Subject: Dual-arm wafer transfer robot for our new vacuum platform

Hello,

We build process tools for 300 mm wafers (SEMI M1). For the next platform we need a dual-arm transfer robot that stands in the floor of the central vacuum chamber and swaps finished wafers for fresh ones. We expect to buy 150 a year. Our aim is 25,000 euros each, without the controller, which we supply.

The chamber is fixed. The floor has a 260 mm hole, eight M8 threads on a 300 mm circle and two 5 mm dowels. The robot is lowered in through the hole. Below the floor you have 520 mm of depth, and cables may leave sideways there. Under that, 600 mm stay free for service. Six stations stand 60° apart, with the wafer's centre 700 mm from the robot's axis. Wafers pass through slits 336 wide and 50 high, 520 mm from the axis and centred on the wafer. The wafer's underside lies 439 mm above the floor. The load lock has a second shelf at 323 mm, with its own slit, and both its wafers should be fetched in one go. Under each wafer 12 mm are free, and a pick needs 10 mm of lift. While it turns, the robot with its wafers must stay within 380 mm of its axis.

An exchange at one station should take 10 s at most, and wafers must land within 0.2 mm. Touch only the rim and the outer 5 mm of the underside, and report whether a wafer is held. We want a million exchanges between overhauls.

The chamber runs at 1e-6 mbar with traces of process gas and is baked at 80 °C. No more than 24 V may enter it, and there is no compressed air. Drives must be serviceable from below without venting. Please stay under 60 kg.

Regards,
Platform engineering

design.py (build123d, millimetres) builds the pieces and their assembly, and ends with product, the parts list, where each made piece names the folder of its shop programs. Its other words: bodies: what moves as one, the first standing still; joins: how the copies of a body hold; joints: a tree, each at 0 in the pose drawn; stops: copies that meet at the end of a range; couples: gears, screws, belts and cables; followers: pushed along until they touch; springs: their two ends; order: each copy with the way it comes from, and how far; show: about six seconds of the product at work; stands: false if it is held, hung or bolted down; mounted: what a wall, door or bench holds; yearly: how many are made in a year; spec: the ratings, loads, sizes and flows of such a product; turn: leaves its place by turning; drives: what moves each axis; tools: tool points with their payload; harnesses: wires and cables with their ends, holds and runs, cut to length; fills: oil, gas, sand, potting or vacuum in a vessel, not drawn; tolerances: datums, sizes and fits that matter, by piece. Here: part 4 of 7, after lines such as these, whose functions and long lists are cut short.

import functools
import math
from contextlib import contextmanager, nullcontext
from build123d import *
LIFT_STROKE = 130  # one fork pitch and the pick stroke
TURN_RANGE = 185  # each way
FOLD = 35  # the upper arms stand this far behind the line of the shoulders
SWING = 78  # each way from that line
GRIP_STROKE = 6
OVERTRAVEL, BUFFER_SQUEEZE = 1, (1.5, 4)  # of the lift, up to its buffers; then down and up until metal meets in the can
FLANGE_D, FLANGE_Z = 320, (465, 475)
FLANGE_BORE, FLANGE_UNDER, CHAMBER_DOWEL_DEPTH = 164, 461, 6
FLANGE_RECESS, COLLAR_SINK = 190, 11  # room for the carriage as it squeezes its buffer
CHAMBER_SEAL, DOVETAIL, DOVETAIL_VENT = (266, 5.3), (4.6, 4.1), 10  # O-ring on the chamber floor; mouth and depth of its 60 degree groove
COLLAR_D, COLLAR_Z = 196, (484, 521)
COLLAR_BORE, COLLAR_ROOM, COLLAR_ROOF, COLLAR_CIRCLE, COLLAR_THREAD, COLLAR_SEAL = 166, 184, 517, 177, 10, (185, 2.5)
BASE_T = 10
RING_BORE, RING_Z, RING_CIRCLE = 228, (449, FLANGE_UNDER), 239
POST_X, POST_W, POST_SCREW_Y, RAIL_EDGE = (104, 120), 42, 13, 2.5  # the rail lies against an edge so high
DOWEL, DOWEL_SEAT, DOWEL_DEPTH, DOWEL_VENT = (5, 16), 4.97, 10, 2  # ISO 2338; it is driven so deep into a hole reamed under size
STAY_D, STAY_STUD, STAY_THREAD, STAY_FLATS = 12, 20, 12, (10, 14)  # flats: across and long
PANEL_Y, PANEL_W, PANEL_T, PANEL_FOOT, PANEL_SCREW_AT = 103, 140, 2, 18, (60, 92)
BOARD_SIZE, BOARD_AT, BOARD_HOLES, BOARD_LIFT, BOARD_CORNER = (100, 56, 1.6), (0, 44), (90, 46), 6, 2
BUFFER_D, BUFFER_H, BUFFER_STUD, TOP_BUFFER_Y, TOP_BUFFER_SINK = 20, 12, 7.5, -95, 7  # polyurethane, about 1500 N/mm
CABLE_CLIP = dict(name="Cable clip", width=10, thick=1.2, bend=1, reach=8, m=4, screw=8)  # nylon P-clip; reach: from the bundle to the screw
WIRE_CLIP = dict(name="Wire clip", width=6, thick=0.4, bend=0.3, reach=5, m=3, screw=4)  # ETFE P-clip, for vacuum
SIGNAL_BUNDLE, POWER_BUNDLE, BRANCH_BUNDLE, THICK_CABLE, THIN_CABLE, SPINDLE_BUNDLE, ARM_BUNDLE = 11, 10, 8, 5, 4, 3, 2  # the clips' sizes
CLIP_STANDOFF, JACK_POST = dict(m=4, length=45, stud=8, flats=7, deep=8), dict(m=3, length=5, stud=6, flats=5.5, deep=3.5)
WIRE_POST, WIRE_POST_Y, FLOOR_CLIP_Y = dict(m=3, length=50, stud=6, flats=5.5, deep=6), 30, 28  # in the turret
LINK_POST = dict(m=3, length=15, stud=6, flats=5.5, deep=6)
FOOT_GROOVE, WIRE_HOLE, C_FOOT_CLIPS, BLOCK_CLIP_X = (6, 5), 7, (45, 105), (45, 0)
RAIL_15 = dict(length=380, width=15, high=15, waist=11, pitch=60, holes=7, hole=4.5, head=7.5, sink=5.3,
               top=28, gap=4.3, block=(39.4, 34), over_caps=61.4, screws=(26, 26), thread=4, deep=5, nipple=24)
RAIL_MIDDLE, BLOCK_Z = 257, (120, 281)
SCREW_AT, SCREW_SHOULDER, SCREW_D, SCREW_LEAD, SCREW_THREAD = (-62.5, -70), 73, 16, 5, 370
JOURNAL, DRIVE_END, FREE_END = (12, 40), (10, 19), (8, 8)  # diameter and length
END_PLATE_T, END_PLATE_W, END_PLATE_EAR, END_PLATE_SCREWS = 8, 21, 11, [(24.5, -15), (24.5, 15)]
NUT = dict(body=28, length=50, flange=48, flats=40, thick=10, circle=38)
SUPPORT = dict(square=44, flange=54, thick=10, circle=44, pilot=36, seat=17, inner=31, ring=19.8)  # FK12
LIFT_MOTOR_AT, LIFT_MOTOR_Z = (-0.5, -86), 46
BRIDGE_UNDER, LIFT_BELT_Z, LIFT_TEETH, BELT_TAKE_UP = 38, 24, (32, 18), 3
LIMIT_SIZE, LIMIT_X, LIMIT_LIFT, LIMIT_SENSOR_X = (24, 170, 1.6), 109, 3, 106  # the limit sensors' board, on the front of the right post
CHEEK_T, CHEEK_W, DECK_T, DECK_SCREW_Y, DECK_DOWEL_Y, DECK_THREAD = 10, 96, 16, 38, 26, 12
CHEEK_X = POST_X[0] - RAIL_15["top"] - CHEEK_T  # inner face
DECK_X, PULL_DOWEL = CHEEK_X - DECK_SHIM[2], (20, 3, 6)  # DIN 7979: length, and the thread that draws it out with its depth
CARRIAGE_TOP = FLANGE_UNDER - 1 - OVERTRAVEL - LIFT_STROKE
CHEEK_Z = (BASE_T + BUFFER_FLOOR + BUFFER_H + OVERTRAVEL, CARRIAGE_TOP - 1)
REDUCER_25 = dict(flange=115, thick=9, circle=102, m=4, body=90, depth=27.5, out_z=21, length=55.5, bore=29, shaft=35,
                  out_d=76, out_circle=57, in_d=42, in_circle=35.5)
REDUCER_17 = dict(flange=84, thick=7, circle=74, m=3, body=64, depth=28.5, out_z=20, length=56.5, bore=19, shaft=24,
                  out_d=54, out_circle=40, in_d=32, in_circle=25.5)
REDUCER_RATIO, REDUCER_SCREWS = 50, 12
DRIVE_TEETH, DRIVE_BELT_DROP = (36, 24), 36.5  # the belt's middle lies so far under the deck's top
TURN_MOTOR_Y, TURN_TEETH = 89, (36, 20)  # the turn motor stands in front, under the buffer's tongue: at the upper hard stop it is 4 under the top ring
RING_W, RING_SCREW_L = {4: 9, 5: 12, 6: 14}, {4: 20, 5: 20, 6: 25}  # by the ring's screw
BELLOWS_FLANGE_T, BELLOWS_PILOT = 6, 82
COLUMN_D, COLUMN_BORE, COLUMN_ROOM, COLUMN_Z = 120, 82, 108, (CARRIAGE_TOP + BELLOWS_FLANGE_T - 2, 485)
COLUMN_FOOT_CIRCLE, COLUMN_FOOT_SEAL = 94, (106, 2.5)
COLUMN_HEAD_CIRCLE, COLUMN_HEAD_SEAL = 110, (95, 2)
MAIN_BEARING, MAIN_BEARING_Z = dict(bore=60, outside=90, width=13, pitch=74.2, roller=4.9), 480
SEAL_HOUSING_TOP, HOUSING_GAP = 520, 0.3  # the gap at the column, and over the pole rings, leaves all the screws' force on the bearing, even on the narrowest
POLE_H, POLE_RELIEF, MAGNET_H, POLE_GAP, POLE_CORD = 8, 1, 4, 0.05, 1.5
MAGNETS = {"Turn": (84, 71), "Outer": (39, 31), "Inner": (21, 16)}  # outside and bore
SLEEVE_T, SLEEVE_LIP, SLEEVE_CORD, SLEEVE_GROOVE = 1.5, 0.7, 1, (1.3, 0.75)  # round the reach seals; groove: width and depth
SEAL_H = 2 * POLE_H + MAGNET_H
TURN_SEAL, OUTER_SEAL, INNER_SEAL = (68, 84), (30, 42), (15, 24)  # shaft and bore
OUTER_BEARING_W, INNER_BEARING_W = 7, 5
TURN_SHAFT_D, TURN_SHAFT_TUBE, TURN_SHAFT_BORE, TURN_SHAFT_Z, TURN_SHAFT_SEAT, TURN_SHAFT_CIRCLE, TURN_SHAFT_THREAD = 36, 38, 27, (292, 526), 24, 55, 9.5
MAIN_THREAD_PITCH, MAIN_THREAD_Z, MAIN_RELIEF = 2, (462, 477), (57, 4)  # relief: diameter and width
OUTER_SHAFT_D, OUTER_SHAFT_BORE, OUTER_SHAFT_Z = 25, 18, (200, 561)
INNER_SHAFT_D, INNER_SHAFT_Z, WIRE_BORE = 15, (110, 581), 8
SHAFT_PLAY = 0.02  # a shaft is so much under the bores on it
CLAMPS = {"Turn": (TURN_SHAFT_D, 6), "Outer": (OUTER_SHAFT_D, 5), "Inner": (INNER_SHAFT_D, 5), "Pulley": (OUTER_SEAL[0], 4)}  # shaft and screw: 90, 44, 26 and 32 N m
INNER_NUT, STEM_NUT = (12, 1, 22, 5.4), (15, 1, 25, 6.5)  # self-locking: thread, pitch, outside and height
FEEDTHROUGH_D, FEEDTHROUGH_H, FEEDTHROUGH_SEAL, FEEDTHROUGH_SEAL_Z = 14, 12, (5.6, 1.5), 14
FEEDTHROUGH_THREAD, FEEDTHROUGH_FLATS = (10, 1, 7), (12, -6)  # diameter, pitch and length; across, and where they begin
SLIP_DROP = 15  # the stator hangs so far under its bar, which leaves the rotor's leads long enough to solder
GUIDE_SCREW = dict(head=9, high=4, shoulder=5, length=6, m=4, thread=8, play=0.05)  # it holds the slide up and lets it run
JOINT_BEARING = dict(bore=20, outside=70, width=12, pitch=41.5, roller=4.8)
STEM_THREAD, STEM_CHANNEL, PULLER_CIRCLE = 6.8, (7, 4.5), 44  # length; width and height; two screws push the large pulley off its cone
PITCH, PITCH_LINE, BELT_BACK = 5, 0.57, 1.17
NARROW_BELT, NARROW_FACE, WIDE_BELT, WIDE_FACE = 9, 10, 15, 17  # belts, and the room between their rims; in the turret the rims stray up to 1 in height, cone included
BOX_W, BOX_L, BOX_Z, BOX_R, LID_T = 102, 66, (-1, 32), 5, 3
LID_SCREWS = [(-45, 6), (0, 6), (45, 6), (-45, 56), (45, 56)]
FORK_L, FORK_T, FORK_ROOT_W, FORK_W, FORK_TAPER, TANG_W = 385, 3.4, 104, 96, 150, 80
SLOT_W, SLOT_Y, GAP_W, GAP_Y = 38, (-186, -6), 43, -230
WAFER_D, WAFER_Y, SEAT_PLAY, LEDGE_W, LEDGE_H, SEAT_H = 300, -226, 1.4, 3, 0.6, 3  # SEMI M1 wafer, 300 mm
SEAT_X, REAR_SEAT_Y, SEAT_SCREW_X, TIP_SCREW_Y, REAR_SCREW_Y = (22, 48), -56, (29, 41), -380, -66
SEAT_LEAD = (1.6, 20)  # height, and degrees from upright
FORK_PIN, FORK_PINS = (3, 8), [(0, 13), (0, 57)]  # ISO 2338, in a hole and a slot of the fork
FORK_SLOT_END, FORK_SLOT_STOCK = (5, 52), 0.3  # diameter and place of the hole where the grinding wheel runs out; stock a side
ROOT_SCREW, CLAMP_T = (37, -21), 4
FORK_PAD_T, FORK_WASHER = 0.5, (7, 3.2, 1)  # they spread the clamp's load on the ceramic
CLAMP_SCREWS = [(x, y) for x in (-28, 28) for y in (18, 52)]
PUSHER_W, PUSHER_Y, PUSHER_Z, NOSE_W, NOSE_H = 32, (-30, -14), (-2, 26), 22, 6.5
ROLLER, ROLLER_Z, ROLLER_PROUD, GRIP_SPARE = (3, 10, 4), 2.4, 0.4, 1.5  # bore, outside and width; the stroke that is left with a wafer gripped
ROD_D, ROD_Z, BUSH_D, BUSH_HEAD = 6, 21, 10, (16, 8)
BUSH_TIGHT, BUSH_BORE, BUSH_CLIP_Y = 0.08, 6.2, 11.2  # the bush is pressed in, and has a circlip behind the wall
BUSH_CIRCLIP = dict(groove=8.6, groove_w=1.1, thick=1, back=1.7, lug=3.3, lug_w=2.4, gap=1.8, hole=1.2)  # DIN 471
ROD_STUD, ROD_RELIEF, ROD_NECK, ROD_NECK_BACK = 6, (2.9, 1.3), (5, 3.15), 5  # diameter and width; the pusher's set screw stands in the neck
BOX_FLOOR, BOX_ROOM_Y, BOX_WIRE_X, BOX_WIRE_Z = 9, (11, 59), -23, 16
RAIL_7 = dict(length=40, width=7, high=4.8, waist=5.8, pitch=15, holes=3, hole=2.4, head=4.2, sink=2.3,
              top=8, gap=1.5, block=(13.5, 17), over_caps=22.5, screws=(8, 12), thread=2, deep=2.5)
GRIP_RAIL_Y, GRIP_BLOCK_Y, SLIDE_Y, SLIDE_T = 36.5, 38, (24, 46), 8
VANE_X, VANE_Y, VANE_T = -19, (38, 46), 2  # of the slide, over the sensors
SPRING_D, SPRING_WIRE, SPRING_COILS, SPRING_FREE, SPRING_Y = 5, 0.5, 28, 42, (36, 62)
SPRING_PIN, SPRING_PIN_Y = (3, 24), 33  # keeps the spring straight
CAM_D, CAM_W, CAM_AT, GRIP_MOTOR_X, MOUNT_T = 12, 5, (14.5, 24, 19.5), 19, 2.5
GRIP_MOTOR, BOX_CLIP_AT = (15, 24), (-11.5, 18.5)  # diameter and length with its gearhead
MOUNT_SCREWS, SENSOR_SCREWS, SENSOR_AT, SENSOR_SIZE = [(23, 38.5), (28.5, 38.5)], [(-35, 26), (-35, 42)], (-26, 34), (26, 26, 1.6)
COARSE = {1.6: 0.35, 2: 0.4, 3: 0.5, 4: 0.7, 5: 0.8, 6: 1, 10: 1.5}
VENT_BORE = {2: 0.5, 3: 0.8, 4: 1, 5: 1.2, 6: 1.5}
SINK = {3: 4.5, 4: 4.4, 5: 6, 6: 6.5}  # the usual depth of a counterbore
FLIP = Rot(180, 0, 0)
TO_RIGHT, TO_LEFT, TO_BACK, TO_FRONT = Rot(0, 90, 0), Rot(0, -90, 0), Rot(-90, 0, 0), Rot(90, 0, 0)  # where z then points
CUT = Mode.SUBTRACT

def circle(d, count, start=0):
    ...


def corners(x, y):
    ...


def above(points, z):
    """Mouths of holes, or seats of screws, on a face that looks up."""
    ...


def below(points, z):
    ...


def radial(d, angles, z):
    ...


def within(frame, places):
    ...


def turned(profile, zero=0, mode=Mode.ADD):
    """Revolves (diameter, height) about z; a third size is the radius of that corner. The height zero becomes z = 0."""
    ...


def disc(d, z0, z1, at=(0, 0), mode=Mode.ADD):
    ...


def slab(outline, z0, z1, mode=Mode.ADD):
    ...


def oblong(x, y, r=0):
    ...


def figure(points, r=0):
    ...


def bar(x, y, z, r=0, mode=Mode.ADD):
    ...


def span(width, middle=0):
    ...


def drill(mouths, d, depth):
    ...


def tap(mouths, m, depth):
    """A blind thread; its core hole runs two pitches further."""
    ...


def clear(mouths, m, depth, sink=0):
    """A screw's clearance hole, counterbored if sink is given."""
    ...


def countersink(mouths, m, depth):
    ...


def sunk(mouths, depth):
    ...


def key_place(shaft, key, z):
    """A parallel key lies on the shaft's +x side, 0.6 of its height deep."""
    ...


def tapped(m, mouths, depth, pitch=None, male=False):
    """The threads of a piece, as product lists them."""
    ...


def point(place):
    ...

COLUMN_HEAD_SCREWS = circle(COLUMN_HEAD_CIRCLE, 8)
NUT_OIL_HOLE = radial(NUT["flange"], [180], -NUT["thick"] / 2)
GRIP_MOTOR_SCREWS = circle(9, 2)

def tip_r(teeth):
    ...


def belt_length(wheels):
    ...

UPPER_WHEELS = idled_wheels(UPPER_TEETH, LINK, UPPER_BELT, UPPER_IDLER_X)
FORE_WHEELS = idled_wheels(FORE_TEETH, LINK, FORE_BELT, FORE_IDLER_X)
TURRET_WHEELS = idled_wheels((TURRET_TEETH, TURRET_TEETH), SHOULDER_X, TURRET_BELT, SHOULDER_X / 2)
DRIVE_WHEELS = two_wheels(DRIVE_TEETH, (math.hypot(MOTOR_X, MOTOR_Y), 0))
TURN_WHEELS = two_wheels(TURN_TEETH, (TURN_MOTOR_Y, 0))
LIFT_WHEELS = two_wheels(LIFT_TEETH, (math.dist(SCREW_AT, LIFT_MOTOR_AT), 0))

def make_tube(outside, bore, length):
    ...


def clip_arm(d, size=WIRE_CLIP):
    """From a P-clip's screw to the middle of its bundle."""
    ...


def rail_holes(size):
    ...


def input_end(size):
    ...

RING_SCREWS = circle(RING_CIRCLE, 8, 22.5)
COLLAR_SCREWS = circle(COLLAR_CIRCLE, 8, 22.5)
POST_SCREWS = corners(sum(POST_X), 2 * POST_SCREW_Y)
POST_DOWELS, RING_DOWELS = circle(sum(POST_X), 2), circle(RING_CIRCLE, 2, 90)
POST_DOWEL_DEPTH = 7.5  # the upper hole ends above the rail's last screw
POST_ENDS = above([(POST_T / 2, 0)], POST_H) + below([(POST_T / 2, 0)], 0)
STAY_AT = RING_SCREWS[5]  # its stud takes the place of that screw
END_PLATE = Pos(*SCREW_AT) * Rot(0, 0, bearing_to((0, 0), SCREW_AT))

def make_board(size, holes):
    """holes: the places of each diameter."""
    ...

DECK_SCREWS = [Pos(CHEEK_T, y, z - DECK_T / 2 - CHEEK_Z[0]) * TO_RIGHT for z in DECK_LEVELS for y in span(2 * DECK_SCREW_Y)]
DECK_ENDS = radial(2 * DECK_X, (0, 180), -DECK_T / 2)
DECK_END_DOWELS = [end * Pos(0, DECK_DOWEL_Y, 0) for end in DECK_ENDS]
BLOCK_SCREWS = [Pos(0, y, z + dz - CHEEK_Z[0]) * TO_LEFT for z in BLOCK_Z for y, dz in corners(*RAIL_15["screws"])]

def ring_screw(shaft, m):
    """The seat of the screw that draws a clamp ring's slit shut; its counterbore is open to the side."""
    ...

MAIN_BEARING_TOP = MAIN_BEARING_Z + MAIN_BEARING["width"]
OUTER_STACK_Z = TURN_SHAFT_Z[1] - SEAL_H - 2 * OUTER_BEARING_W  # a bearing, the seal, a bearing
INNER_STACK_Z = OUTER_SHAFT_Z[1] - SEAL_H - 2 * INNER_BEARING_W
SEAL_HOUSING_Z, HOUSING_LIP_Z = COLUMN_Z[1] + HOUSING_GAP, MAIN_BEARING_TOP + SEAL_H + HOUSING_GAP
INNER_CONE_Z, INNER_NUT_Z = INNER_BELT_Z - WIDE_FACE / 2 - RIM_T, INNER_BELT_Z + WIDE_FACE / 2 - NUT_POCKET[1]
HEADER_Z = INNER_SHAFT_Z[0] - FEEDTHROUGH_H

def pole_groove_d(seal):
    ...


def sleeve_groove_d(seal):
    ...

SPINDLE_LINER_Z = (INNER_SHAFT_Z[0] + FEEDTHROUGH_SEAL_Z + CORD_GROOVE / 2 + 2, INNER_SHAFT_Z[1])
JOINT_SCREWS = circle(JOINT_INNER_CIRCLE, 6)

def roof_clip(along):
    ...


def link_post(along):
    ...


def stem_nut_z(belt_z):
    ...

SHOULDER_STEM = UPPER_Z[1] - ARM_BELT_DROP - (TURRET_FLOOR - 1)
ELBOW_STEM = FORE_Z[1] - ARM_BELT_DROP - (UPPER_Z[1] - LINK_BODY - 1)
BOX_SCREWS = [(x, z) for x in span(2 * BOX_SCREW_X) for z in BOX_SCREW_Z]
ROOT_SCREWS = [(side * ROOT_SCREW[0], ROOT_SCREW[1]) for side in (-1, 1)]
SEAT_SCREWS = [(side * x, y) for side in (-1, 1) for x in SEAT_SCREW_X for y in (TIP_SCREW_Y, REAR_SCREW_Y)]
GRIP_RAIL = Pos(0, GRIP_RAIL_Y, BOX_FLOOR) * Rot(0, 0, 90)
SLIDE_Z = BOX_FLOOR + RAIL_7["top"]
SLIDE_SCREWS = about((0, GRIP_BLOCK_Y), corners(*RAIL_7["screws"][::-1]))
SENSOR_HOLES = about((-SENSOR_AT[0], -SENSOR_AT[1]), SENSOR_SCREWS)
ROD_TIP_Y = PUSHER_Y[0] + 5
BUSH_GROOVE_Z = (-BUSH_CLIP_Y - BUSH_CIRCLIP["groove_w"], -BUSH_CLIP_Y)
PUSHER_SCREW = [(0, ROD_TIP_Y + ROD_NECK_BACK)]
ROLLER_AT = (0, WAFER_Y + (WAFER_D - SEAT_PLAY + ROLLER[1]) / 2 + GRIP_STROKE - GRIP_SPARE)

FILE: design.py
def make_wrist_box():
    z0, top = BOX_Z
    with BuildPart() as box:
        bar(span(BOX_W), (0, BOX_L), BOX_Z)
        fillet(box.edges().filter_by(Axis.Z).group_by(Axis.Y)[0], BOX_R)
        bar(span(TANG_W + 1), (0, BOX_L), (z0, FORK_T), mode=CUT)
        with BuildSketch(Plane.XY.offset(BOX_FLOOR)):
            add(oblong(span(BOX_W - 20), BOX_ROOM_Y, 4))
            add(oblong(span(BOX_W - 7), (BOX_ROOM_Y[0], BOX_ROOM_Y[1] - 9), 4))
        extrude(amount=top, mode=CUT)
        drill([Pos(0, 0, ROD_Z) * TO_FRONT], BUSH_D, BOX_ROOM_Y[0])
        drill([Pos(0, BOX_ROOM_Y[1], ROD_Z) * TO_FRONT], SPRING_D + 0.3, SPRING_Y[1] - BOX_ROOM_Y[1])
        back = Pos(0, BOX_ROOM_Y[1], 0) * TO_FRONT
        drill(within(back, above(BOX_SCREWS, 0)), 4, BOX_L)
        drill([back * Pos(BOX_WIRE_X, BOX_WIRE_Z, 0)], WIRE_HOLE, BOX_L)
        tap(above(LID_SCREWS, top), 3, 6)
        floor = BOX_FLOOR - FORK_T
        drill(above(CLAMP_SCREWS, BOX_FLOOR), 4, floor)
        drill(above(SENSOR_SCREWS + [BOX_CLIP_AT], BOX_FLOOR), 3, floor)
        drill(above(FORK_PINS, BOX_FLOOR), FORK_PIN[0] - SHAFT_PLAY, floor)
        drill(above(MOUNT_SCREWS, BOX_FLOOR) + within(GRIP_RAIL, above(rail_holes(RAIL_7), 0)), 2, floor)
    return box.part


def make_wrist_lid():
    with BuildPart() as lid:
        bar(span(BOX_W), (0, BOX_L - 0.2), (0, LID_T))
        fillet(lid.edges().filter_by(Axis.Z).group_by(Axis.Y)[0], BOX_R)
        clear(below(LID_SCREWS, 0), 3, LID_T)
    return lid.part


def make_fork_blank():
    """As fired, with stock on the walls of the slot in its tail."""
    half = [(TANG_W / 2, BOX_L - 4), (TANG_W / 2, -1), (FORK_ROOT_W / 2, -1), (FORK_W / 2, -FORK_TAPER), (FORK_W / 2, -FORK_L)]
    with BuildPart() as fork:
        slab(figure(half + [(-x, y) for x, y in half[::-1]], 1), 0, FORK_T)
        bar(span(SLOT_W), (SLOT_Y[0], SLOT_Y[1] - SLOT_W), (0, FORK_T), SLOT_W / 2 - 1, CUT)
        bar(span(SLOT_W), (SLOT_Y[0] + SLOT_W, SLOT_Y[1]), (0, FORK_T), 4, CUT)
        bar(span(GAP_W), (-FORK_L - GAP_W, GAP_Y), (0, FORK_T), GAP_W / 2 - 1, CUT)
        bar(span(FORK_PIN[0] - 2 * FORK_SLOT_STOCK), (FORK_SLOT_END[1], BOX_L), (0, FORK_T), mode=CUT)
        disc(FORK_SLOT_END[0], 0, FORK_T, (0, FORK_SLOT_END[1]), CUT)
    return fork.part


def make_fork():
    """After firing its slot is ground, and all its holes are drilled from that slot, so that the seats' pocket keeps its size and aim."""
    with BuildPart() as fork:
        add(make_fork_blank())
        bar(span(FORK_PIN[0] + SHAFT_PLAY), (FORK_SLOT_END[1], BOX_L), (0, FORK_T), mode=CUT)
        drill(below(FORK_PINS[:1], 0), FORK_PIN[0] + SHAFT_PLAY, FORK_T)
        clear(below(CLAMP_SCREWS, 0), 4, FORK_T)
        clear(below(ROOT_SCREWS, 0), 3, FORK_T)
        countersink(below(SEAT_SCREWS, 0), 2, FORK_T)
    return fork.part


def clamp_outline():
    with BuildSketch(mode=Mode.PRIVATE) as outline:
        add(oblong(span(TANG_W), (ROOT_SCREW[1], BOX_L - 4)))
        add(oblong(span(2 * ROOT_SCREW[0] + 12), (ROOT_SCREW[1] - 6, -2)))
        add(oblong(span(SLOT_W), SLOT_Y, 4), mode=CUT)
        fillet(outline.vertices().filter_by_position(Axis.Y, -3, -1), 1.4)
        fillet(outline.vertices().group_by(Axis.Y)[0] + outline.vertices().group_by(Axis.Y)[-1], 3)
    return outline.sketch


def make_fork_clamp():
    with BuildPart() as plate:
        slab(clamp_outline(), -CLAMP_T, -FORK_PAD_T)
        countersink(below(CLAMP_SCREWS, -CLAMP_T), 4, CLAMP_T)
        drill(above(ROOT_SCREWS, 0), 3, CLAMP_T)
    return plate.part


def make_fork_pad():
    with BuildPart() as pad:
        slab(clamp_outline(), -FORK_PAD_T, 0)
        clear(above(CLAMP_SCREWS, 0), 4, FORK_PAD_T)
        clear(above(ROOT_SCREWS, 0), 3, FORK_PAD_T)
    return pad.part


def make_seat(y, screw_y, side):
    """A ledge under the wafer's rim, and a wall with a lead-in round it."""
    pocket, ledge, (lead, slope) = WAFER_D + SEAT_PLAY, WAFER_D - 2 * LEDGE_W, SEAT_LEAD
    mouth = pocket + 2 * lead * math.tan(math.radians(slope))
    with BuildPart() as seat:
        bar(SEAT_X, (y[0] - WAFER_Y, y[1] - WAFER_Y), (0, SEAT_H), 1)
        turned([(0, 0), (ledge, 0), (ledge, LEDGE_H), (pocket, LEDGE_H), (pocket, SEAT_H - lead), (mouth, SEAT_H), (0, SEAT_H)], mode=CUT)
        drill(below([(x, screw_y - WAFER_Y) for x in SEAT_SCREW_X], 0), 2, SEAT_H)
        if side < 0:
            mirror(about=Plane.YZ, mode=Mode.REPLACE)
    return seat.part


def make_left_tip_seat():
    return make_seat((-FORK_L, WAFER_Y), TIP_SCREW_Y, -1)


def make_right_tip_seat():
    return make_seat((-FORK_L, WAFER_Y), TIP_SCREW_Y, 1)


def make_left_rear_seat():
    return make_seat((WAFER_Y, REAR_SEAT_Y), REAR_SCREW_Y, -1)


def make_right_rear_seat():
    return make_seat((WAFER_Y, REAR_SEAT_Y), REAR_SCREW_Y, 1)


def make_pusher():
    """Its nose runs in the fork's slot. The roller on it lets a wafer that lies aside roll in between both tip seats."""
    (z0, top), y, shelf = PUSHER_Z, ROLLER_AT[1], ROLLER_Z - ROLLER_PROUD
    with BuildPart() as pusher:
        bar(span(PUSHER_W), PUSHER_Y, PUSHER_Z)
        chamfer(pusher.edges().filter_by(Axis.Y).group_by(Axis.Z)[-1], 3)
        bar(span(NOSE_W), (y - 3.5, PUSHER_Y[1]), (z0, NOSE_H), 2)
        bar(span(NOSE_W), span(ROLLER[1] + 2, y), (shelf, top), mode=CUT)
        drill(above([ROLLER_AT], shelf), 3, shelf - z0)
        drill([Pos(0, PUSHER_Y[1], ROD_Z) * TO_BACK], ROD_D, PUSHER_Y[1] - ROD_TIP_Y)
        drill(below(PUSHER_SCREW, z0), 3, ROD_Z - z0)
        clear(below(PUSHER_SCREW, z0), 3, ROD_Z / 2 - z0)
    return pusher.part


def make_push_rod():
    """z = 0 is the shoulder that seats on the slide, with an M4 stud below."""
    d, length, (relief, relief_w), neck = ROD_D - 2 * SHAFT_PLAY, SLIDE_Y[0] - ROD_TIP_Y, ROD_RELIEF, ROD_NECK[0]
    z0, z1 = span(ROD_NECK[1], length - ROD_NECK_BACK)
    with BuildPart() as rod:
        turned([(0, -ROD_STUD), (3, -ROD_STUD), (4, 0.5 - ROD_STUD), (4, -relief_w), (relief, -relief_w), (relief, 0), (d, 0), (d, z0), (neck, z0), (neck, z1), (d, z1),
                (d, length - 0.5), (d - 1, length), (0, length)])
        bar(span(ROD_D), span(1.5), (length - 1.5, length), mode=CUT)  # for the screwdriver
    return rod.part


def make_rod_bush():
    """z = 0 on the box's front face; its inner end is the slide's forward stop. Its long, narrow gap leaves the box to breathe at the back."""
    head, proud = BUSH_HEAD
    end, nose, shank = GRIP_STROKE + 0.2 - SLIDE_Y[0], BUSH_D - 1, BUSH_D + BUSH_TIGHT
    root, z0, z1 = BUSH_CIRCLIP["groove"], *BUSH_GROOVE_Z
    with BuildPart() as bush:
        turned([(BUSH_BORE, end), (nose, end), (nose, z0), (root, z0), (root, z1), (nose, z1), (shank, 1 - BOX_ROOM_Y[0]), (shank, 0), (head, 0), (head, 2),
                (head - 5, proud), (BUSH_BORE, proud)])
    return bush.part


def make_grip_slide():
    with BuildPart() as slide:
        with BuildSketch(Plane.XY.offset(SLIDE_Z)) as outline:
            add(oblong(span(RAIL_7["block"][1] + 0.6), SLIDE_Y))
            add(oblong((0, CAM_AT[0]), (CAM_AT[1] + (CAM_D + GRIP_STROKE) / 2, SLIDE_Y[1])))  # the cam bears on this lug
            fillet(outline.vertices(), 1)
        extrude(amount=SLIDE_T)
        bar((VANE_X, 0), VANE_Y, (SLIDE_Z, SLIDE_Z + VANE_T), 1)
        clear(above(SLIDE_SCREWS, SLIDE_Z + SLIDE_T), 2, SLIDE_T)
        tap([Pos(0, SLIDE_Y[0], ROD_Z) * TO_FRONT], 4, 7)
        drill([Pos(0, SLIDE_Y[1], ROD_Z) * TO_BACK], SPRING_D + 0.3, SLIDE_Y[1] - SPRING_Y[0])
        drill([Pos(0, SLIDE_Y[1], ROD_Z) * TO_BACK], SPRING_PIN[0] - 0.02, SLIDE_Y[1] - SPRING_PIN_Y)
    return slide.part


def make_grip_spring():
    """It presses the pusher on the wafer with about 2.5 N."""
    return make_tube(SPRING_D, SPRING_D - 2 * SPRING_WIRE, SPRING_Y[1] - SPRING_Y[0])


def make_grip_cam():
    """An eccentric on the gear motor's D shaft."""
    with BuildPart() as cam:
        disc(CAM_D, 0, CAM_W, (0, GRIP_STROKE / 2))
        with BuildSketch():
            Circle(1.49)
            add(oblong(span(4), (0.99, 2)), mode=CUT)
        extrude(amount=CAM_W, mode=CUT)
    return cam.part


def make_grip_motor_mount():
    x, (_, y, z) = GRIP_MOTOR_X, CAM_AT
    with BuildPart() as mount:
        bar((x - MOUNT_T, x), (y - 6, y + 19), (BOX_FLOOR, z + 7.5))
        bar((x, x + 13), (y + 10, y + 19), (BOX_FLOOR, BOX_FLOOR + 3))
        drill([Pos(x, y, z) * TO_RIGHT], 4.2, MOUNT_T)
        clear([Pos(x, y, z + dz) * TO_RIGHT for dz in span(9)], 1.6, MOUNT_T)
        clear(below(MOUNT_SCREWS, BOX_FLOOR), 2, 3)
    return mount.part


def make_grip_sensor_board():
    return make_board(SENSOR_SIZE, {3.2: SENSOR_HOLES})


# ======== Pieces

PIECES = {}
ALUMINIUM, SHEET, STAINLESS = "aluminium 6061-T6", "aluminium 5052-H32", "stainless steel 304"
MAGNETIC = "stainless steel 17-4PH"  # carries the flux of the fluid seals
BRIGHT, GREY, BLACK = "aluminium", "#8e9396 anodised", "#17181a anodised"


def made(material, finish, *names, **more):
    for name in names:
        PIECES[name] = {"folder": name.lower().replace(" ", "_").replace("-", "_"), "material": material, "finish": finish, **more}


def bought(name, sold_as, grams, material="steel", finish=None, **more):
    PIECES[name] = {"bought": sold_as, "material": material, "finish": finish or material, "grams": grams, **more}


def axial(m, pitch, z0, z1, male=True):
    return tapped(m, [Pos(0, 0, z1)], z1 - z0, pitch, male)


def timing_belt(name, wheels, width, kind=""):
    teeth = round(belt_length(wheels) / PITCH)
    bought(name, f"timing belt round-tooth 5 mm, {width} wide, endless, {teeth * PITCH} long, {teeth} teeth{kind}",
           round(teeth * width * 0.017), "rubber", "black rubber", flexible=True)

made(ALUMINIUM, BRIGHT, "Flange", "Top ring", "Post", "Base plate", "Lift bridge", "Cheek", "Carriage top", "Turn deck", "Middle deck", "Lower deck",
     "Motor plate", "Turn motor plate", "Turn input pulley", "Reach input pulley", "Slip ring bar", "Lift column", "Stepped column", "Turret", "Turret lid",
     "Outer centre pulley", "Inner centre pulley", "Left shoulder pulley", "Right shoulder pulley", "Upper arm", "Upper arm cover", "Upper arm plate",
     "Forearm", "Elbow cap", "Forearm cover", "Shoulder fixed pulley", "Elbow fixed pulley", "Elbow pulley", "Wrist pulley", "Idler bracket",
     "Elbow plate", "Wrist box", "Wrist lid", "Fork clamp", "Grip slide", "Grip motor mount", "Screw end plate", "Left tensioner", "Right tensioner")
made(ALUMINIUM, BLACK, "Wrist hub", "Offset foot", "Offset block", "Offset block cover")
made(ALUMINIUM, GREY, "C-bracket foot", "C-bracket", "C-bracket lid", "Offset block lid")
made(SHEET, GREY, "C-bracket cover")
made(SHEET, BRIGHT, "Connector panel", "Limit flag")
made(STAINLESS, "brushed stainless steel", "Can")
made("aluminium 7075-T6", BRIGHT, "Turn diaphragm", "Turn hub", "Outer reach hub", "Inner reach hub")
made(STAINLESS, "stainless steel", "Seal housing", "Grip spring")
made(STAINLESS, "stainless steel", "Stay", threads=axial(5, COARSE[5], *(RING_Z[0] - LIFT_MOTOR_Z + STAY_STUD - z for z in (STAY_THREAD, 0))))
made("stainless steel 316L", "#8f90a6 stainless steel", "Collar")
made("stainless steel 17-4PH", "stainless steel", "Bellows")
made("stainless steel 316L", "stainless steel", "Bellows flange", "Outer seal sleeve", "Inner seal sleeve")
made(MAGNETIC, "stainless steel", "Turn pole ring", "Outer pole ring", "Inner pole ring", "Outer reach shaft")
made(MAGNETIC, "stainless steel", "Turn shaft", threads=axial(MAIN_BEARING["bore"], MAIN_THREAD_PITCH, *(z - TURN_SHAFT_Z[0] for z in MAIN_THREAD_Z)))
made(MAGNETIC, "stainless steel", "Inner reach shaft",
     threads=axial(*FEEDTHROUGH_THREAD[:2], 0, FEEDTHROUGH_THREAD[2] + 1.5, False) + axial(*INNER_NUT[:2], *(z - INNER_SHAFT_Z[0] for z in (INNER_NUT_Z, INNER_SHAFT_Z[1]))))
made(STAINLESS, "stainless steel", "Feedthrough", threads=axial(*FEEDTHROUGH_THREAD[:2], 2, FEEDTHROUGH_THREAD[2]))
for name, nut_z in (("Shoulder shaft", stem_nut_z(SHOULDER_STEM)), ("Elbow shaft", stem_nut_z(ELBOW_STEM))):
    made(STAINLESS, "stainless steel", name, threads=axial(*STEM_NUT[:2], nut_z, nut_z + STEM_THREAD))
made(STAINLESS, "stainless steel", "Push rod", threads=axial(4, COARSE[4], -ROD_STUD, -ROD_RELIEF[1]))
made("PEEK", "#b5a88e plastic", "Fork pad")  # film that takes no set in a bake
made("PTFE", "white plastic", "Spindle liner", "Shoulder liner", "Elbow liner")
made("ceramic Al2O3", "#f6f0de ceramic", "Fork")
made("PEEK", "#b5a88e plastic", "Pusher", "Grip cam", "Left tip seat", "Right tip seat")
made("PEEK", "#d9cc9c plastic", "Left rear seat", "Right rear seat")
made("PEEK ESD", "#3a3833 plastic", "Rod bush")
made("FR4", "green plastic", "Interface board", "Grip sensor board", "Limit sensor board")
made(ALUMINIUM, BRIGHT, "Service lid", "Plug shelf", "Buffer cup")
made(STAINLESS, "stainless steel", "Deck shim")
made(MAGNETIC, "stainless steel", *(name + " clamp ring" for name in CLAMPS))  # they grow as the shafts do

sold = "AC servo motor 60 flange, 0.4 kW, 3000 rpm, brake 1.6 N m"
bought("Lift motor case", sold, 1357, finish="black paint")
bought("Lift motor shaft", sold, 203)
sold = "AC servo motor 60 flange, 0.2 kW, 3000 rpm, short frame 70 long, SGM7J-02 size"
bought("Turn motor case", sold, 740, finish="black paint")
bought("Turn motor shaft", sold, 110)
sold = "AC servo motor 40 flange, 0.1 kW, 3000 rpm"
bought("Drive motor case", sold, 435, finish="black paint")
bought("Drive motor shaft", sold, 46)
sold = "two-phase stepper gear motor 15 x 24, closed gearhead 36 to 1, 0.15 A, 60 rpm, vacuum grade with PTFE leads"
bought("Grip motor case", sold, 19, threads=tapped(1.6, above(GRIP_MOTOR_SCREWS, 0), 2))
bought("Grip motor shaft", sold, 0.7)
for name, size, sold, grams in (("Turn", REDUCER_25, "strain wave reducer, hollow unit 25, 50 to 1, 39 N m, bore 29", (1428, 420, 200)),
                                ("Reach", REDUCER_17, "strain wave reducer, hollow unit 17, 50 to 1, 16 N m, bore 19", (680, 200, 120))):
    bought(name + " reducer housing", sold, grams[0])
    bought(name + " reducer output", sold, grams[1], threads=tapped(size["m"], above(circle(size["out_circle"], REDUCER_SCREWS), size["out_z"]), 1.5 * size["m"]))
    bought(name + " reducer input", sold, grams[2], threads=tapped(3, below(circle(size["in_circle"], 6), input_end(size)), 4.5))
sold = f"ball screw and nut 16 x 5, thread {SCREW_THREAD} long, 13.5 kN"
bought("Ball screw", sold, 620, threads=axial(SCREW_D, SCREW_LEAD, 0, SCREW_THREAD - 6) + axial(12, 1, -JOURNAL[1], 2 - SUPPORT["inner"]))
bought("Ball nut", sold, 220, threads=axial(SCREW_D, SCREW_LEAD, -NUT["thick"], NUT["length"] - NUT["thick"], False) + tapped(6, NUT_OIL_HOLE, 6.5))
for name, size, sold, grams in (("Lift", RAIL_15, "profile rail and carriage 15, standard, 380 long, 11.4 kN", (550, 180)),
                                ("Grip", RAIL_7, "profile rail and carriage miniature 7, standard, 40 long, 0.98 kN, vacuum grease", (9, 10))):
    bought(name + " rail", sold, grams[0])
    bought(name + " rail block", sold, grams[1], threads=tapped(size["thread"], above(corners(*size["screws"]), size["top"]), size["deep"]))
for name, sold, grams in (("Screw support", "fixed screw support FK12, flange 54, pilot 36", (130, 25)),
                          ("Main bearing", "crossed roller bearing 60 x 90 x 13, split outer ring, 24.3 kN", (173, 127)),
                          ("Outer shaft bearing", "thin section bearing 30 x 42 x 7, radial, 2.9 kN, vacuum grease", (15, 10)),
                          ("Inner shaft bearing", "deep groove ball bearing 6802, 15 x 24 x 5, stainless, 2.1 kN, vacuum grease", (4.4, 2.6)),
                          ("Joint bearing", "bolted crossed roller bearing 20 x 70 x 12, static 8.35 kN, vacuum grease", (205, 85)),
                          ("Idler", "belt idler with ball bearings, smooth, 22 x 10, bore 4, vacuum grease", (12, 3)),
                          ("Turret idler", "belt idler with ball bearings, smooth, 22 x 18, bore 5, vacuum grease", (21, 4.5))):
    bought(name + " outer ring", sold, grams[0], "bearing steel", "ground steel")
    bought(name + " inner ring", sold, grams[1], "bearing steel", "ground steel")
PIECES["Joint bearing inner ring"]["threads"] = tapped(3, above(JOINT_SCREWS, JOINT_BEARING["width"]), JOINT_BEARING["width"])
sold = "ball bearing roller 3 x 10 x 4, PEEK tyre, vacuum grease"
bought("Nose roller outer ring", sold, 0.7, "PEEK", "#b5a88e plastic")
bought("Nose roller inner ring", sold, 0.35, "bearing steel", "ground steel")
PIECES["Screw end bearing outer ring"] = PIECES["Screw end bearing inner ring"] = {"bought": "BEARING 688"}
bought("Circlip", "shaft circlip DIN 471 8 x 0.8, groove 7.6 x 0.9", 0.2, "spring steel", "blackened steel", flexible=True)
bought("Bush circlip", "shaft circlip DIN 471 9 x 1, groove 8.6 x 1.1, stainless", 0.3, STAINLESS, "stainless steel", flexible=True)
sold = "axial fan 40 x 40 x 10, brushless motor 24 V 1.2 W, ball bearings, 11 m3/h"
bought("Fan frame", sold, 9, "PBT", "black plastic")
bought("Fan rotor", sold, 6, "PBT", "dark grey plastic")
bought("Fork sensor", "slotted photo interrupter ITR9608-F, gap 5", 0.8, "plastic", "black plastic")
bought("Limit spacer", f"aluminium round spacer M4 x {LIMIT_LIFT}, plain, outside 8", 0.3, "aluminium")
for name, sold in (("Fork pin", "ISO2338 3x8"), ("Nut M3", "ISO4032 M3"), ("Nut M4", "ISO4032 M4"), ("Nut M5", "ISO4032 M5"),
                   ("Guide pin", "ISO2338 3x24"), ("Dowel", "ISO2338 5x16"), ("Earth stud", "ISO4026 M4x20")):
    PIECES[name] = {"bought": sold, "material": STAINLESS, "finish": "stainless steel"}
for name, size, grams in (("Pulley nut", STEM_NUT, 14), ("Inner shaft nut", INNER_NUT, 10)):
    bought(name, "self-locking slotted bearing nut M{} x {}, {} x {}, all metal, stainless".format(*size), grams, STAINLESS, "stainless steel", threads=axial(*size[:2], 0, size[3], False))
bought("Pull dowel", "dowel pin with inside thread DIN 7979 D 5 x 20, M3, hardened", 2.7, finish="ground steel")
bought("Guide screw", "shoulder screw 5 x 6, M4, stainless", 3.4, STAINLESS, "stainless steel", threads=axial(4, COARSE[4], -GUIDE_SCREW["thread"], 0))
bought("Main lock nut", "precision lock nut M60 x 2, 80 x 16, radial screws", 260, threads=axial(60, 2, 0, 16, False))
bought("Screw lock nut", "precision lock nut M12 x 1, 22 x 8, radial screws", 16, threads=axial(12, 1, 0, 8, False))
bought("Screw pulley", "timing pulley HTD 5M, 32 teeth, 15 mm belt, bore 10, keyway", 96, "aluminium", threads=tapped(3, radial(2 * tip_r(LIFT_TEETH[0]), [180], 0), 19.5))
bought("Lift motor pulley", "timing pulley HTD 5M, 18 teeth, 15 mm belt, bore 14, keyway", 23, "aluminium", threads=tapped(3, radial(2 * tip_r(LIFT_TEETH[1]), [180], 0), 6.5))
bought("Drive motor pulley", "timing pulley HTD 5M, 24 teeth, 9 mm belt, bore 8, keyway", 36, "aluminium", threads=tapped(3, radial(2 * tip_r(DRIVE_TEETH[1]), [180], 0), 14))
bought("Turn motor pulley", "timing pulley HTD 5M, 20 teeth, 9 mm belt, bore 14, keyway", 22, "aluminium", threads=tapped(3, radial(2 * tip_r(TURN_TEETH[1]), [180], 0), 8))
timing_belt("Turn belt", TURN_WHEELS, NARROW_BELT)
timing_belt("Lift belt", LIFT_WHEELS, WIDE_BELT)
timing_belt("Drive belt", DRIVE_WHEELS, NARROW_BELT)
timing_belt("Turret belt", TURRET_WHEELS, WIDE_BELT, ", FKM for vacuum")
timing_belt("Upper arm belt", UPPER_WHEELS, NARROW_BELT, ", FKM for vacuum")
timing_belt("Forearm belt", FORE_WHEELS, NARROW_BELT, ", FKM for vacuum")
for (name, (outside, bore)), grams in zip(MAGNETS.items(), (47, 13, 4.4)):
    bought(name + " seal magnet", f"ring magnet {outside} x {bore} x {MAGNET_H}, magnetised along, neodymium N40SH", grams, finish="nickel")
for d, grams in ((THIN_CABLE, 0.5), (THICK_CABLE, 0.57), (BRANCH_BUNDLE, 0.75), (POWER_BUNDLE, 0.87), (SIGNAL_BUNDLE, 0.93)):
    bought(f"Cable clip {d}", f"nylon P-clip {d} mm, 10 wide, M4, black", grams, "PA6", "black plastic", flexible=True)
for d, grams in ((ARM_BUNDLE, 0.08), (SPINDLE_BUNDLE, 0.1), (THICK_CABLE, 0.13)):
    bought(f"Wire clip {d}", f"P-clip {d} mm, 6 wide, M3, ETFE", grams, "ETFE", "white plastic", flexible=True)
for name, size, grams, metal, finish in (("Clip standoff", CLIP_STANDOFF, 16.1, "brass", "nickel"), ("Jack post", JACK_POST, 1.2, "brass", "nickel"),
                                         ("Wire post", WIRE_POST, 10.3, STAINLESS, "stainless steel"), ("Link post", LINK_POST, 3.1, STAINLESS, "stainless steel")):
    m, length = size["m"], size["length"]
    bought(name, "male-female hexagon standoff M{m} x {length} + {stud}, {flats} across flats, ".format(**size) + metal, grams, metal, finish,
           threads=axial(m, COARSE[m], -size["stud"], -1.5 * COARSE[m]) + axial(m, COARSE[m], length - size["deep"], length, False))
bought("Grease nipple", "grease nipple M6, DIN 71412 A, straight", 3.1, "zinc steel", threads=axial(6, COARSE[6], -5.5, 0))
bought("Small key", "parallel key DIN6885 A 3 x 3 x 10, stainless", 0.7, STAINLESS, "stainless steel")
bought("Buffer", "polyurethane rubber buffer stop 20 x 12 M4, 90 Shore A, one stud", 8, "rubber", "black rubber", threads=axial(4, COARSE[4], -BUFFER_STUD, 0))
for name, length in (("Sensor spacer", 3), ("Board spacer", BOARD_LIFT), ("Slip ring spacer", 30), ("Stator spacer", SLIP_DROP)):
    bought(name, f"aluminium round spacer M3 x {length}, plain, outside 6", round(0.055 * length, 1), "aluminium")
sold = "capsule slip ring 12.5 x 26, 12 ways, 2 A"
bought("Slip ring stator", sold, 9, "plastic", "black plastic")
bought("Slip ring rotor", sold, 2, "plastic", "black plastic")
bought("Slip ring bush", "soft polyurethane tube 5 x 8, 6 long", 0.2, "rubber PU", "white rubber")
bought("Slip ring coupling", "soft polyurethane tube 8 x 10, 33 long, slit lengthwise", 1.1, "rubber PU", "white rubber", flexible=True)
sold = "hermetic weld-in header 14, 12 glass-sealed pins, 2 A, leak under 1e-9 mbar l/s"
bought("Header shell", sold, 2.5, STAINLESS, "stainless steel")
bought("Header glass", sold, 0.3, "glass", "dark green plastic")
bought("Header pins", sold, 0.2, "nickel alloy Kovar", "gold")
bought("Header plug", "keyed round plug 10, 12 contacts, 2 A, solder cups", 1.1, "PEEK", "#b5a88e plastic")
bought("Fork washer", "plain washer M3, 3.2 x 7 x 1, PEEK", 0.04, "PEEK", "#b5a88e plastic")
PIECES["Seat screw"] = {"bought": "ISO10642 M2x6", "material": "PEEK", "finish": "#b5a88e plastic"}  # a soft head, which centres the seat without wedging the ceramic
sold = "circular connector, square flange receptacle, shell 16, 17 pins, 250 V, 7.5 A"
bought("Power socket", sold, 12, "aluminium")
bought("Power socket insert", sold, 6, "PBT-GF30 V0", "black plastic")
bought("Power socket contact", sold, 0.23, "brass", "gold")
bought("Encoder socket", "D-sub socket, high density, 26 pins, solder cups, 2 A", 9, finish="nickel")
sold = "circular connector M12 A, 8 pins, panel, front mount, 30 V, 2 A"
bought("Signal socket", sold, 18, "brass", "nickel", threads=axial(16, 1.5, -15, 0))
bought("Signal socket insert", sold, 2, "PA66", "black plastic")
bought("Signal socket contacts", sold, 1.1, "brass", "gold")
bought("Signal socket nut", sold, 2.8, "brass", "nickel", threads=axial(16, 1.5, -PANEL_T - 3, -PANEL_T, False))


# ======== Fitting list: the place and the body of each copy, in the order of assembly

PLACES, HOLDS, BODIES, JOINS, JOINTS, COUPLES, DRIVES = {}, {}, {"frame": []}, [], [], [], []
STOPS, SPRINGS, FOLLOWERS, TOOLS, BENCHES = [], [], [], [], [[]]
UP, DOWN, FRONT, BACK = [0, 0, 1], [0, 0, -1], [0, -1, 0], [0, 1, 0]


def level(z, angle=0, at=(0, 0)):
    return Pos(*at, z) * Rot(0, 0, angle)


def z_way(place):
    return [round(v, 4) for v in (place * Pos(0, 0, 1)).position - place.position]


def copy(name, body, place):
    PLACES.setdefault(name, []).append(place)
    BODIES.setdefault(body, []).append(f"{name}-{len(PLACES[name])}")
    return BODIES[body][-1]


def step(names, way=None, travel=30, then=None, **more):
    """way and travel lead from its place outward; then is a second move, where it comes round a corner."""
    if then:
        more["path"] = [[travel * v for v in way], then]
    elif way:
        more.update({"from": way, "travel": travel})
    BENCHES[-1].append({"put": names, **more})
    return names


def put(name, body, place, way=None, travel=30, **more):
    return step([copy(name, body, place)], way, travel, **more)[0]


def put_all(name, body, places, way, travel=30, **more):
    return step([copy(name, body, place) for place in places], way, travel, **more)


@contextmanager
def group(name, way, travel, then=None):
    """Built aside, then put in as one."""
    BENCHES.append([])
    yield
    steps = BENCHES.pop()
    BENCHES[-1].append({"group": name, "steps": steps})
    step(["@" + name], way, travel, then)


def screws(sold_as, body, seats, travel=None, **more):
    """Those above the flange stand in the vacuum, and are vented so that their holes trap no air; those in the can go in with thread lock."""
    standard, size = sold_as.split()
    name = {"ISO4762": "Cap", "ISO7380": "Button", "ISO10642": "Countersunk", "ISO4026": "Set"}[standard] + " screw " + size
    if seats[0].position.Z > FLANGE_Z[1] and standard != "ISO4026" and float(size[1:].split("x")[0]) in VENT_BORE:
        name, sold_as = "Vented " + name[0].lower() + name[1:], sold_as + " vented"
    PIECES[name] = {"bought": sold_as, "material": STAINLESS, "finish": "stainless steel"}
    for way in sorted({tuple(z_way(seat)) for seat in seats}):
        put_all(name, body, [seat for seat in seats if tuple(z_way(seat)) == way], list(way), travel or float(size.split("x")[1]) + 1, **more)


def dowels(body, mouths, holders, depth=DOWEL_DEPTH):
    """Driven into the holder at each mouth, where they stand proud."""
    for mouth, holder in zip(mouths, holders):
        JOINS.append([put("Dowel", body, mouth * Pos(0, 0, -depth), z_way(mouth), depth + CHEEK_T + 1), holder, "press"])


def clip(d, body, seat, turn=0, size=CABLE_CLIP, travel=None):
    """A P-clip on the thread at seat, with the bundle toward its -x; gives the hold."""
    seat = seat * Rot(0, 0, turn)
    name = put(f"{size['name']} {d}", body, seat, z_way(seat), travel or 12)
    screws("ISO7380 M{m}x{screw}".format(**size), body, [seat * Pos(0, 0, 2 * size["thick"] + 0.2)], travel)
    middle = seat * Pos(-clip_arm(d, size), 0, d / 2 + size["thick"])
    return {"by": name, "at": point(middle), "along": z_way(middle * TO_BACK)}


def wire_clips(name, body, seats, travel=None):
    for k, seat in enumerate(seats):
        hold = clip(ARM_BUNDLE, body, seat, size=WIRE_CLIP, travel=travel)
        HOLDS[name + f" {k + 1}" * (len(seats) > 1)] = hold | {"after": hold["by"]}


def link_clips(body, link, along):
    """They are closed on the wires from below, before the link is shut."""
    wire_clips(body + " roof", body, [link * roof_clip(along)], 24)
    wire_clips(body + " floor", body, [link * link_post(along) * Pos(0, 0, LINK_POST["length"])])


def last(name):
    return f"{name}-{len(PLACES[name])}"


def o_ring(seal, body, z, way, travel=10):
    size = f"{seal[0]:g}x{seal[1]:g}"
    PIECES["O-ring " + size] = {"bought": "ORING " + size, "material": "rubber FKM", "finish": "black rubber"}
    put("O-ring " + size, body, level(z), way, travel)


def bearing(name, outer, inner, place, way, travel, inner_place=None):
    step([copy(name + " outer ring", outer, place), copy(name + " inner ring", inner, inner_place or place)], way, travel)


def liner(name, body, shaft, place, travel):
    JOINS.append([put(name + " liner", body, place, UP, travel), shaft, "press"])


def key(name, size, shaft, body, frame):
    place = frame * key_place(shaft, size, 0)
    put(name, body, place, z_way(place), 5)


def set_screw(m, length, shaft, body, frame, angle=180, travel=21, **more):
    screws(f"ISO4026 M{m}x{length}", body, within(frame, radial(shaft + 2 * length, [angle], 0)), travel=travel, **more)


def clamp_ring(name, body, roots, hub, shaft):
    """It goes on loose; gives the screw that closes it."""
    d, m = CLAMPS[name]
    ring = put(name + " clamp ring", body, roots, z_way(roots), 20)
    JOINS.extend([[ring, hub, "clamp"], [hub, shaft, "clamp"]])
    return f"ISO4762 M{m}x{RING_SCREW_L[m]}", body, [roots * ring_screw(d, m)]


def hinge(name, on, moves, place, axis=UP, **more):
    JOINTS.append({"name": name, "type": "hinge", "on": on, "moves": moves, "at": point(place), "axis": axis, **more})


def swung(ratio):
    """The range of what turns so many times as far as a shoulder."""
    return sorted(ratio * (FOLD + way * SWING) for way in (-1, 1))


def belted(follows, drive, ratio, between, belt, **more):
    COUPLES.append({"follows": follows, "drive": drive, "ratio": ratio, "between": between, "belt": belt, **more})


def fit_flange():
    put("Flange", "frame", level(FLANGE_Z[0]))
    o_ring(CHAMBER_SEAL, "frame", FLANGE_Z[0] + DOVETAIL[1] - CHAMBER_SEAL[1] / 2, DOWN)
    o_ring(COLLAR_SEAL, "frame", COLLAR_Z[0] - 0.39 * COLLAR_SEAL[1], UP)
    foot = CARRIAGE_TOP + BELLOWS_FLANGE_T
    with group("bellows", UP, 180):
        collar = put("Collar", "frame", level(COLLAR_Z[0]))
        bellows = put("Bellows", "frame", level(foot), DOWN, 35)
        put("Bellows flange", "carriage", level(CARRIAGE_TOP), DOWN)
    JOINS.append([bellows, collar, "weld"])
    SPRINGS.append({"copy": bellows, "from": ["carriage", [0, 0, foot]], "to": ["frame", [0, 0, COLLAR_ROOF]]})
    screws("ISO4762 M5x20", "frame", below(COLLAR_SCREWS, FLANGE_UNDER + COLLAR_SINK))
    buffer = put("Buffer", "frame", Pos(0, TOP_BUFFER_Y, FLANGE_UNDER + TOP_BUFFER_SINK) * FLIP, DOWN)
    STOPS.append({"joint": "lift", "at": LIFT_STROKE + OVERTRAVEL, "between": ["Carriage top-1", buffer]})


def fit_guides():
    cheeks = []
    dowels("frame", below(RING_DOWELS, FLANGE_UNDER), ["Flange-1"] * 2)
    with group("posts", DOWN, 150):
        put("Top ring", "frame", level(RING_Z[0]))
        for name, side in (("right post", level(0)), ("left post", level(0, 180))):
            rail, cheek = side * Pos(POST_X[0], 0, RAIL_MIDDLE) * TO_LEFT, side * Pos(CHEEK_X, 0, CHEEK_Z[0])
            seats = within(rail, above(rail_holes(RAIL_15), RAIL_15["high"] - RAIL_15["sink"]))
            hidden = [seat for seat in seats if min(abs(seat.position.Z - z) for z in BLOCK_Z) < 0.6 * RAIL_15["pitch"]]
            with group(name, DOWN, 20):
                post = side * Pos(POST_X[0], 0, BASE_T)
                dowels("frame", within(post, POST_ENDS), [put("Post", "frame", post)] * 2, POST_DOWEL_DEPTH)
                blocks = [copy("Lift rail block", "carriage", rail * Pos(z - RAIL_MIDDLE, 0, 0)) for z in BLOCK_Z]
                step([copy("Lift rail", "frame", rail), *blocks], z_way(rail))
                screws("ISO4762 M4x20", "frame", [seat for seat in seats if seat not in hidden])
                screws("ISO4762 M4x20", "frame", hidden, aside={block: [0, 0, 80] for block in blocks})
                put("Cheek", "carriage", cheek, z_way(rail))
                screws("ISO4762 M4x10", "carriage", within(cheek, sunk(BLOCK_SCREWS, SINK[4])))
            cheeks.append(cheek)
        screws("ISO4762 M6x16", "frame", above(POST_SCREWS, RING_Z[1] - SINK[6]))
        put("Screw end plate", "frame", level(RING_Z[0]) * END_PLATE, DOWN)
        screws("ISO4762 M4x16", "frame", within(END_PLATE, below(END_PLATE_SCREWS, RING_Z[0] - END_PLATE_T)))
    screws("ISO4762 M5x20", "frame", below([at for at in RING_SCREWS if at != STAY_AT], RING_Z[0]))
    put("Stay", "frame", level(LIFT_MOTOR_Z, 0, STAY_AT), DOWN)
    JOINTS.append({"name": "lift", "type": "slide", "on": "frame", "moves": "carriage", "at": [0, 0, RAIL_MIDDLE], "axis": UP, "range": [0, LIFT_STROKE]})
    return cheeks


def fit_turn_seal(body, z):
    """Rings and magnet go into their housing from below, and carry none of the bearing's clamp."""
    with group("turn seal", UP, 45):
        put("Seal housing", body, level(SEAL_HOUSING_Z))
        for face in (level(z + POLE_H + MAGNET_H), None, level(z + POLE_H) * FLIP):
            if face is None:
                put("Turn seal magnet", body, level(z + POLE_H), DOWN)
                continue
            with group(f"turn pole ring {len(PLACES.get('Turn pole ring', [])) + 1}", DOWN, 35):
                put("Turn pole ring", body, face)
                o_ring((pole_groove_d(TURN_SEAL), POLE_CORD), body, (face * Pos(0, 0, POLE_H / 2)).position.Z, UP)


def fit_reach_seal(name, seal, body, z):
    """Rings and magnet are centred on a mandrel, and bonded gas-tight into their sleeve with vacuum epoxy."""
    with group(name.lower() + " seal", UP, 60):
        sleeve = put(name + " seal sleeve", body, level(z))
        for part, place in ((" pole ring", level(z + POLE_H + MAGNET_H)), (" seal magnet", level(z + POLE_H)), (" pole ring", level(z + POLE_H) * FLIP)):
            JOINS.append([put(name + part, body, place, DOWN), sleeve, "glue"])
        o_ring((sleeve_groove_d(seal), SLEEVE_CORD), body, z + SEAL_H / 2, UP, 15)


def fit_feedthrough():
    """The wires are soldered to the header, which is then laser-welded on and helium-tested; their free ends are drawn up the shaft and turn with the plug."""
    with group("feedthrough", DOWN, 20):
        shell, glass, pins = step([copy("Header " + part, "inner shaft", level(HEADER_Z)) for part in ("shell", "glass", "pins")])
        plug = put("Feedthrough", "inner shaft", level(INNER_SHAFT_Z[0]), UP, 10)
        o_ring(FEEDTHROUGH_SEAL, "inner shaft", INNER_SHAFT_Z[0] + FEEDTHROUGH_SEAL_Z, UP)
    JOINS.extend([[glass, shell, "glue"], [pins, glass, "glue"]])  # fused, as sold
    JOINS.append([shell, plug, "weld"])


def fit_spindle():
    o_ring(COLUMN_FOOT_SEAL, "carriage", COLUMN_Z[0] - 0.39 * COLUMN_FOOT_SEAL[1], UP, 200)
    with group("spindle", UP, 460):
        put("Turn shaft", "turret", level(TURN_SHAFT_Z[0]))
        bearing("Main bearing", "carriage", "turret", level(MAIN_BEARING_Z), DOWN, 220)
        put("Main lock nut", "turret", level(MAIN_BEARING_Z) * FLIP, DOWN, 210)
        put("Lift column", "carriage", level(COLUMN_Z[0]), DOWN, 220)
        o_ring(COLUMN_HEAD_SEAL, "carriage", SEAL_HOUSING_Z - 0.39 * COLUMN_HEAD_SEAL[1], UP, 45)
        fit_turn_seal("carriage", MAIN_BEARING_TOP)
        screws("ISO4762 M4x40", "carriage", above(COLUMN_HEAD_SCREWS, SEAL_HOUSING_TOP - SINK[4]))
        for name, z0, seal, z, width, housing, body in (("Outer", OUTER_SHAFT_Z[0], OUTER_SEAL, OUTER_STACK_Z, OUTER_BEARING_W, "turret", "outer shaft"),
                                                        ("Inner", INNER_SHAFT_Z[0], INNER_SEAL, INNER_STACK_Z, INNER_BEARING_W, "outer shaft", "inner shaft")):
            put(name + " reach shaft", body, level(z0), UP, 500)
            bearing(name + " shaft bearing", housing, body, level(z), UP, 75)
            fit_reach_seal(name, seal, housing, z + width)
            bearing(name + " shaft bearing", housing, body, level(z + width + SEAL_H), UP, 45)
            hinge(body, "turret", body, level(z), range=swung(1 if name == "Outer" else -1))
    fit_feedthrough()
    JOINS.append([put("Spindle liner", "inner shaft", level(SPINDLE_LINER_Z[0]), UP, 500), "Feedthrough-1", "rests"])
    hinge("turn", "carriage", "turret", level(MAIN_BEARING_Z), range=[-TURN_RANGE, TURN_RANGE])


def fit_deck_screws(cheeks, deck, z):
    """The deck is lined up on its shaft, the gap at each end is measured and shimmed, and it is screwed to the cheeks, reamed and dowelled."""
    seats = [seat for cheek in cheeks for seat in within(cheek, DECK_SCREWS)]
    put_all("Deck shim", "carriage", within(level(z), DECK_ENDS), BACK, 110)
    screws("ISO4762 M6x20", "carriage", [seat for seat in seats if 0 < z - seat.position.Z < DECK_T])
    for mouth in within(level(z), DECK_END_DOWELS):
        JOINS.append([put("Pull dowel", "carriage", mouth * Pos(0, 0, -DOWEL_DEPTH), z_way(mouth), PULL_DOWEL[0] + 2), last(deck), "press"])
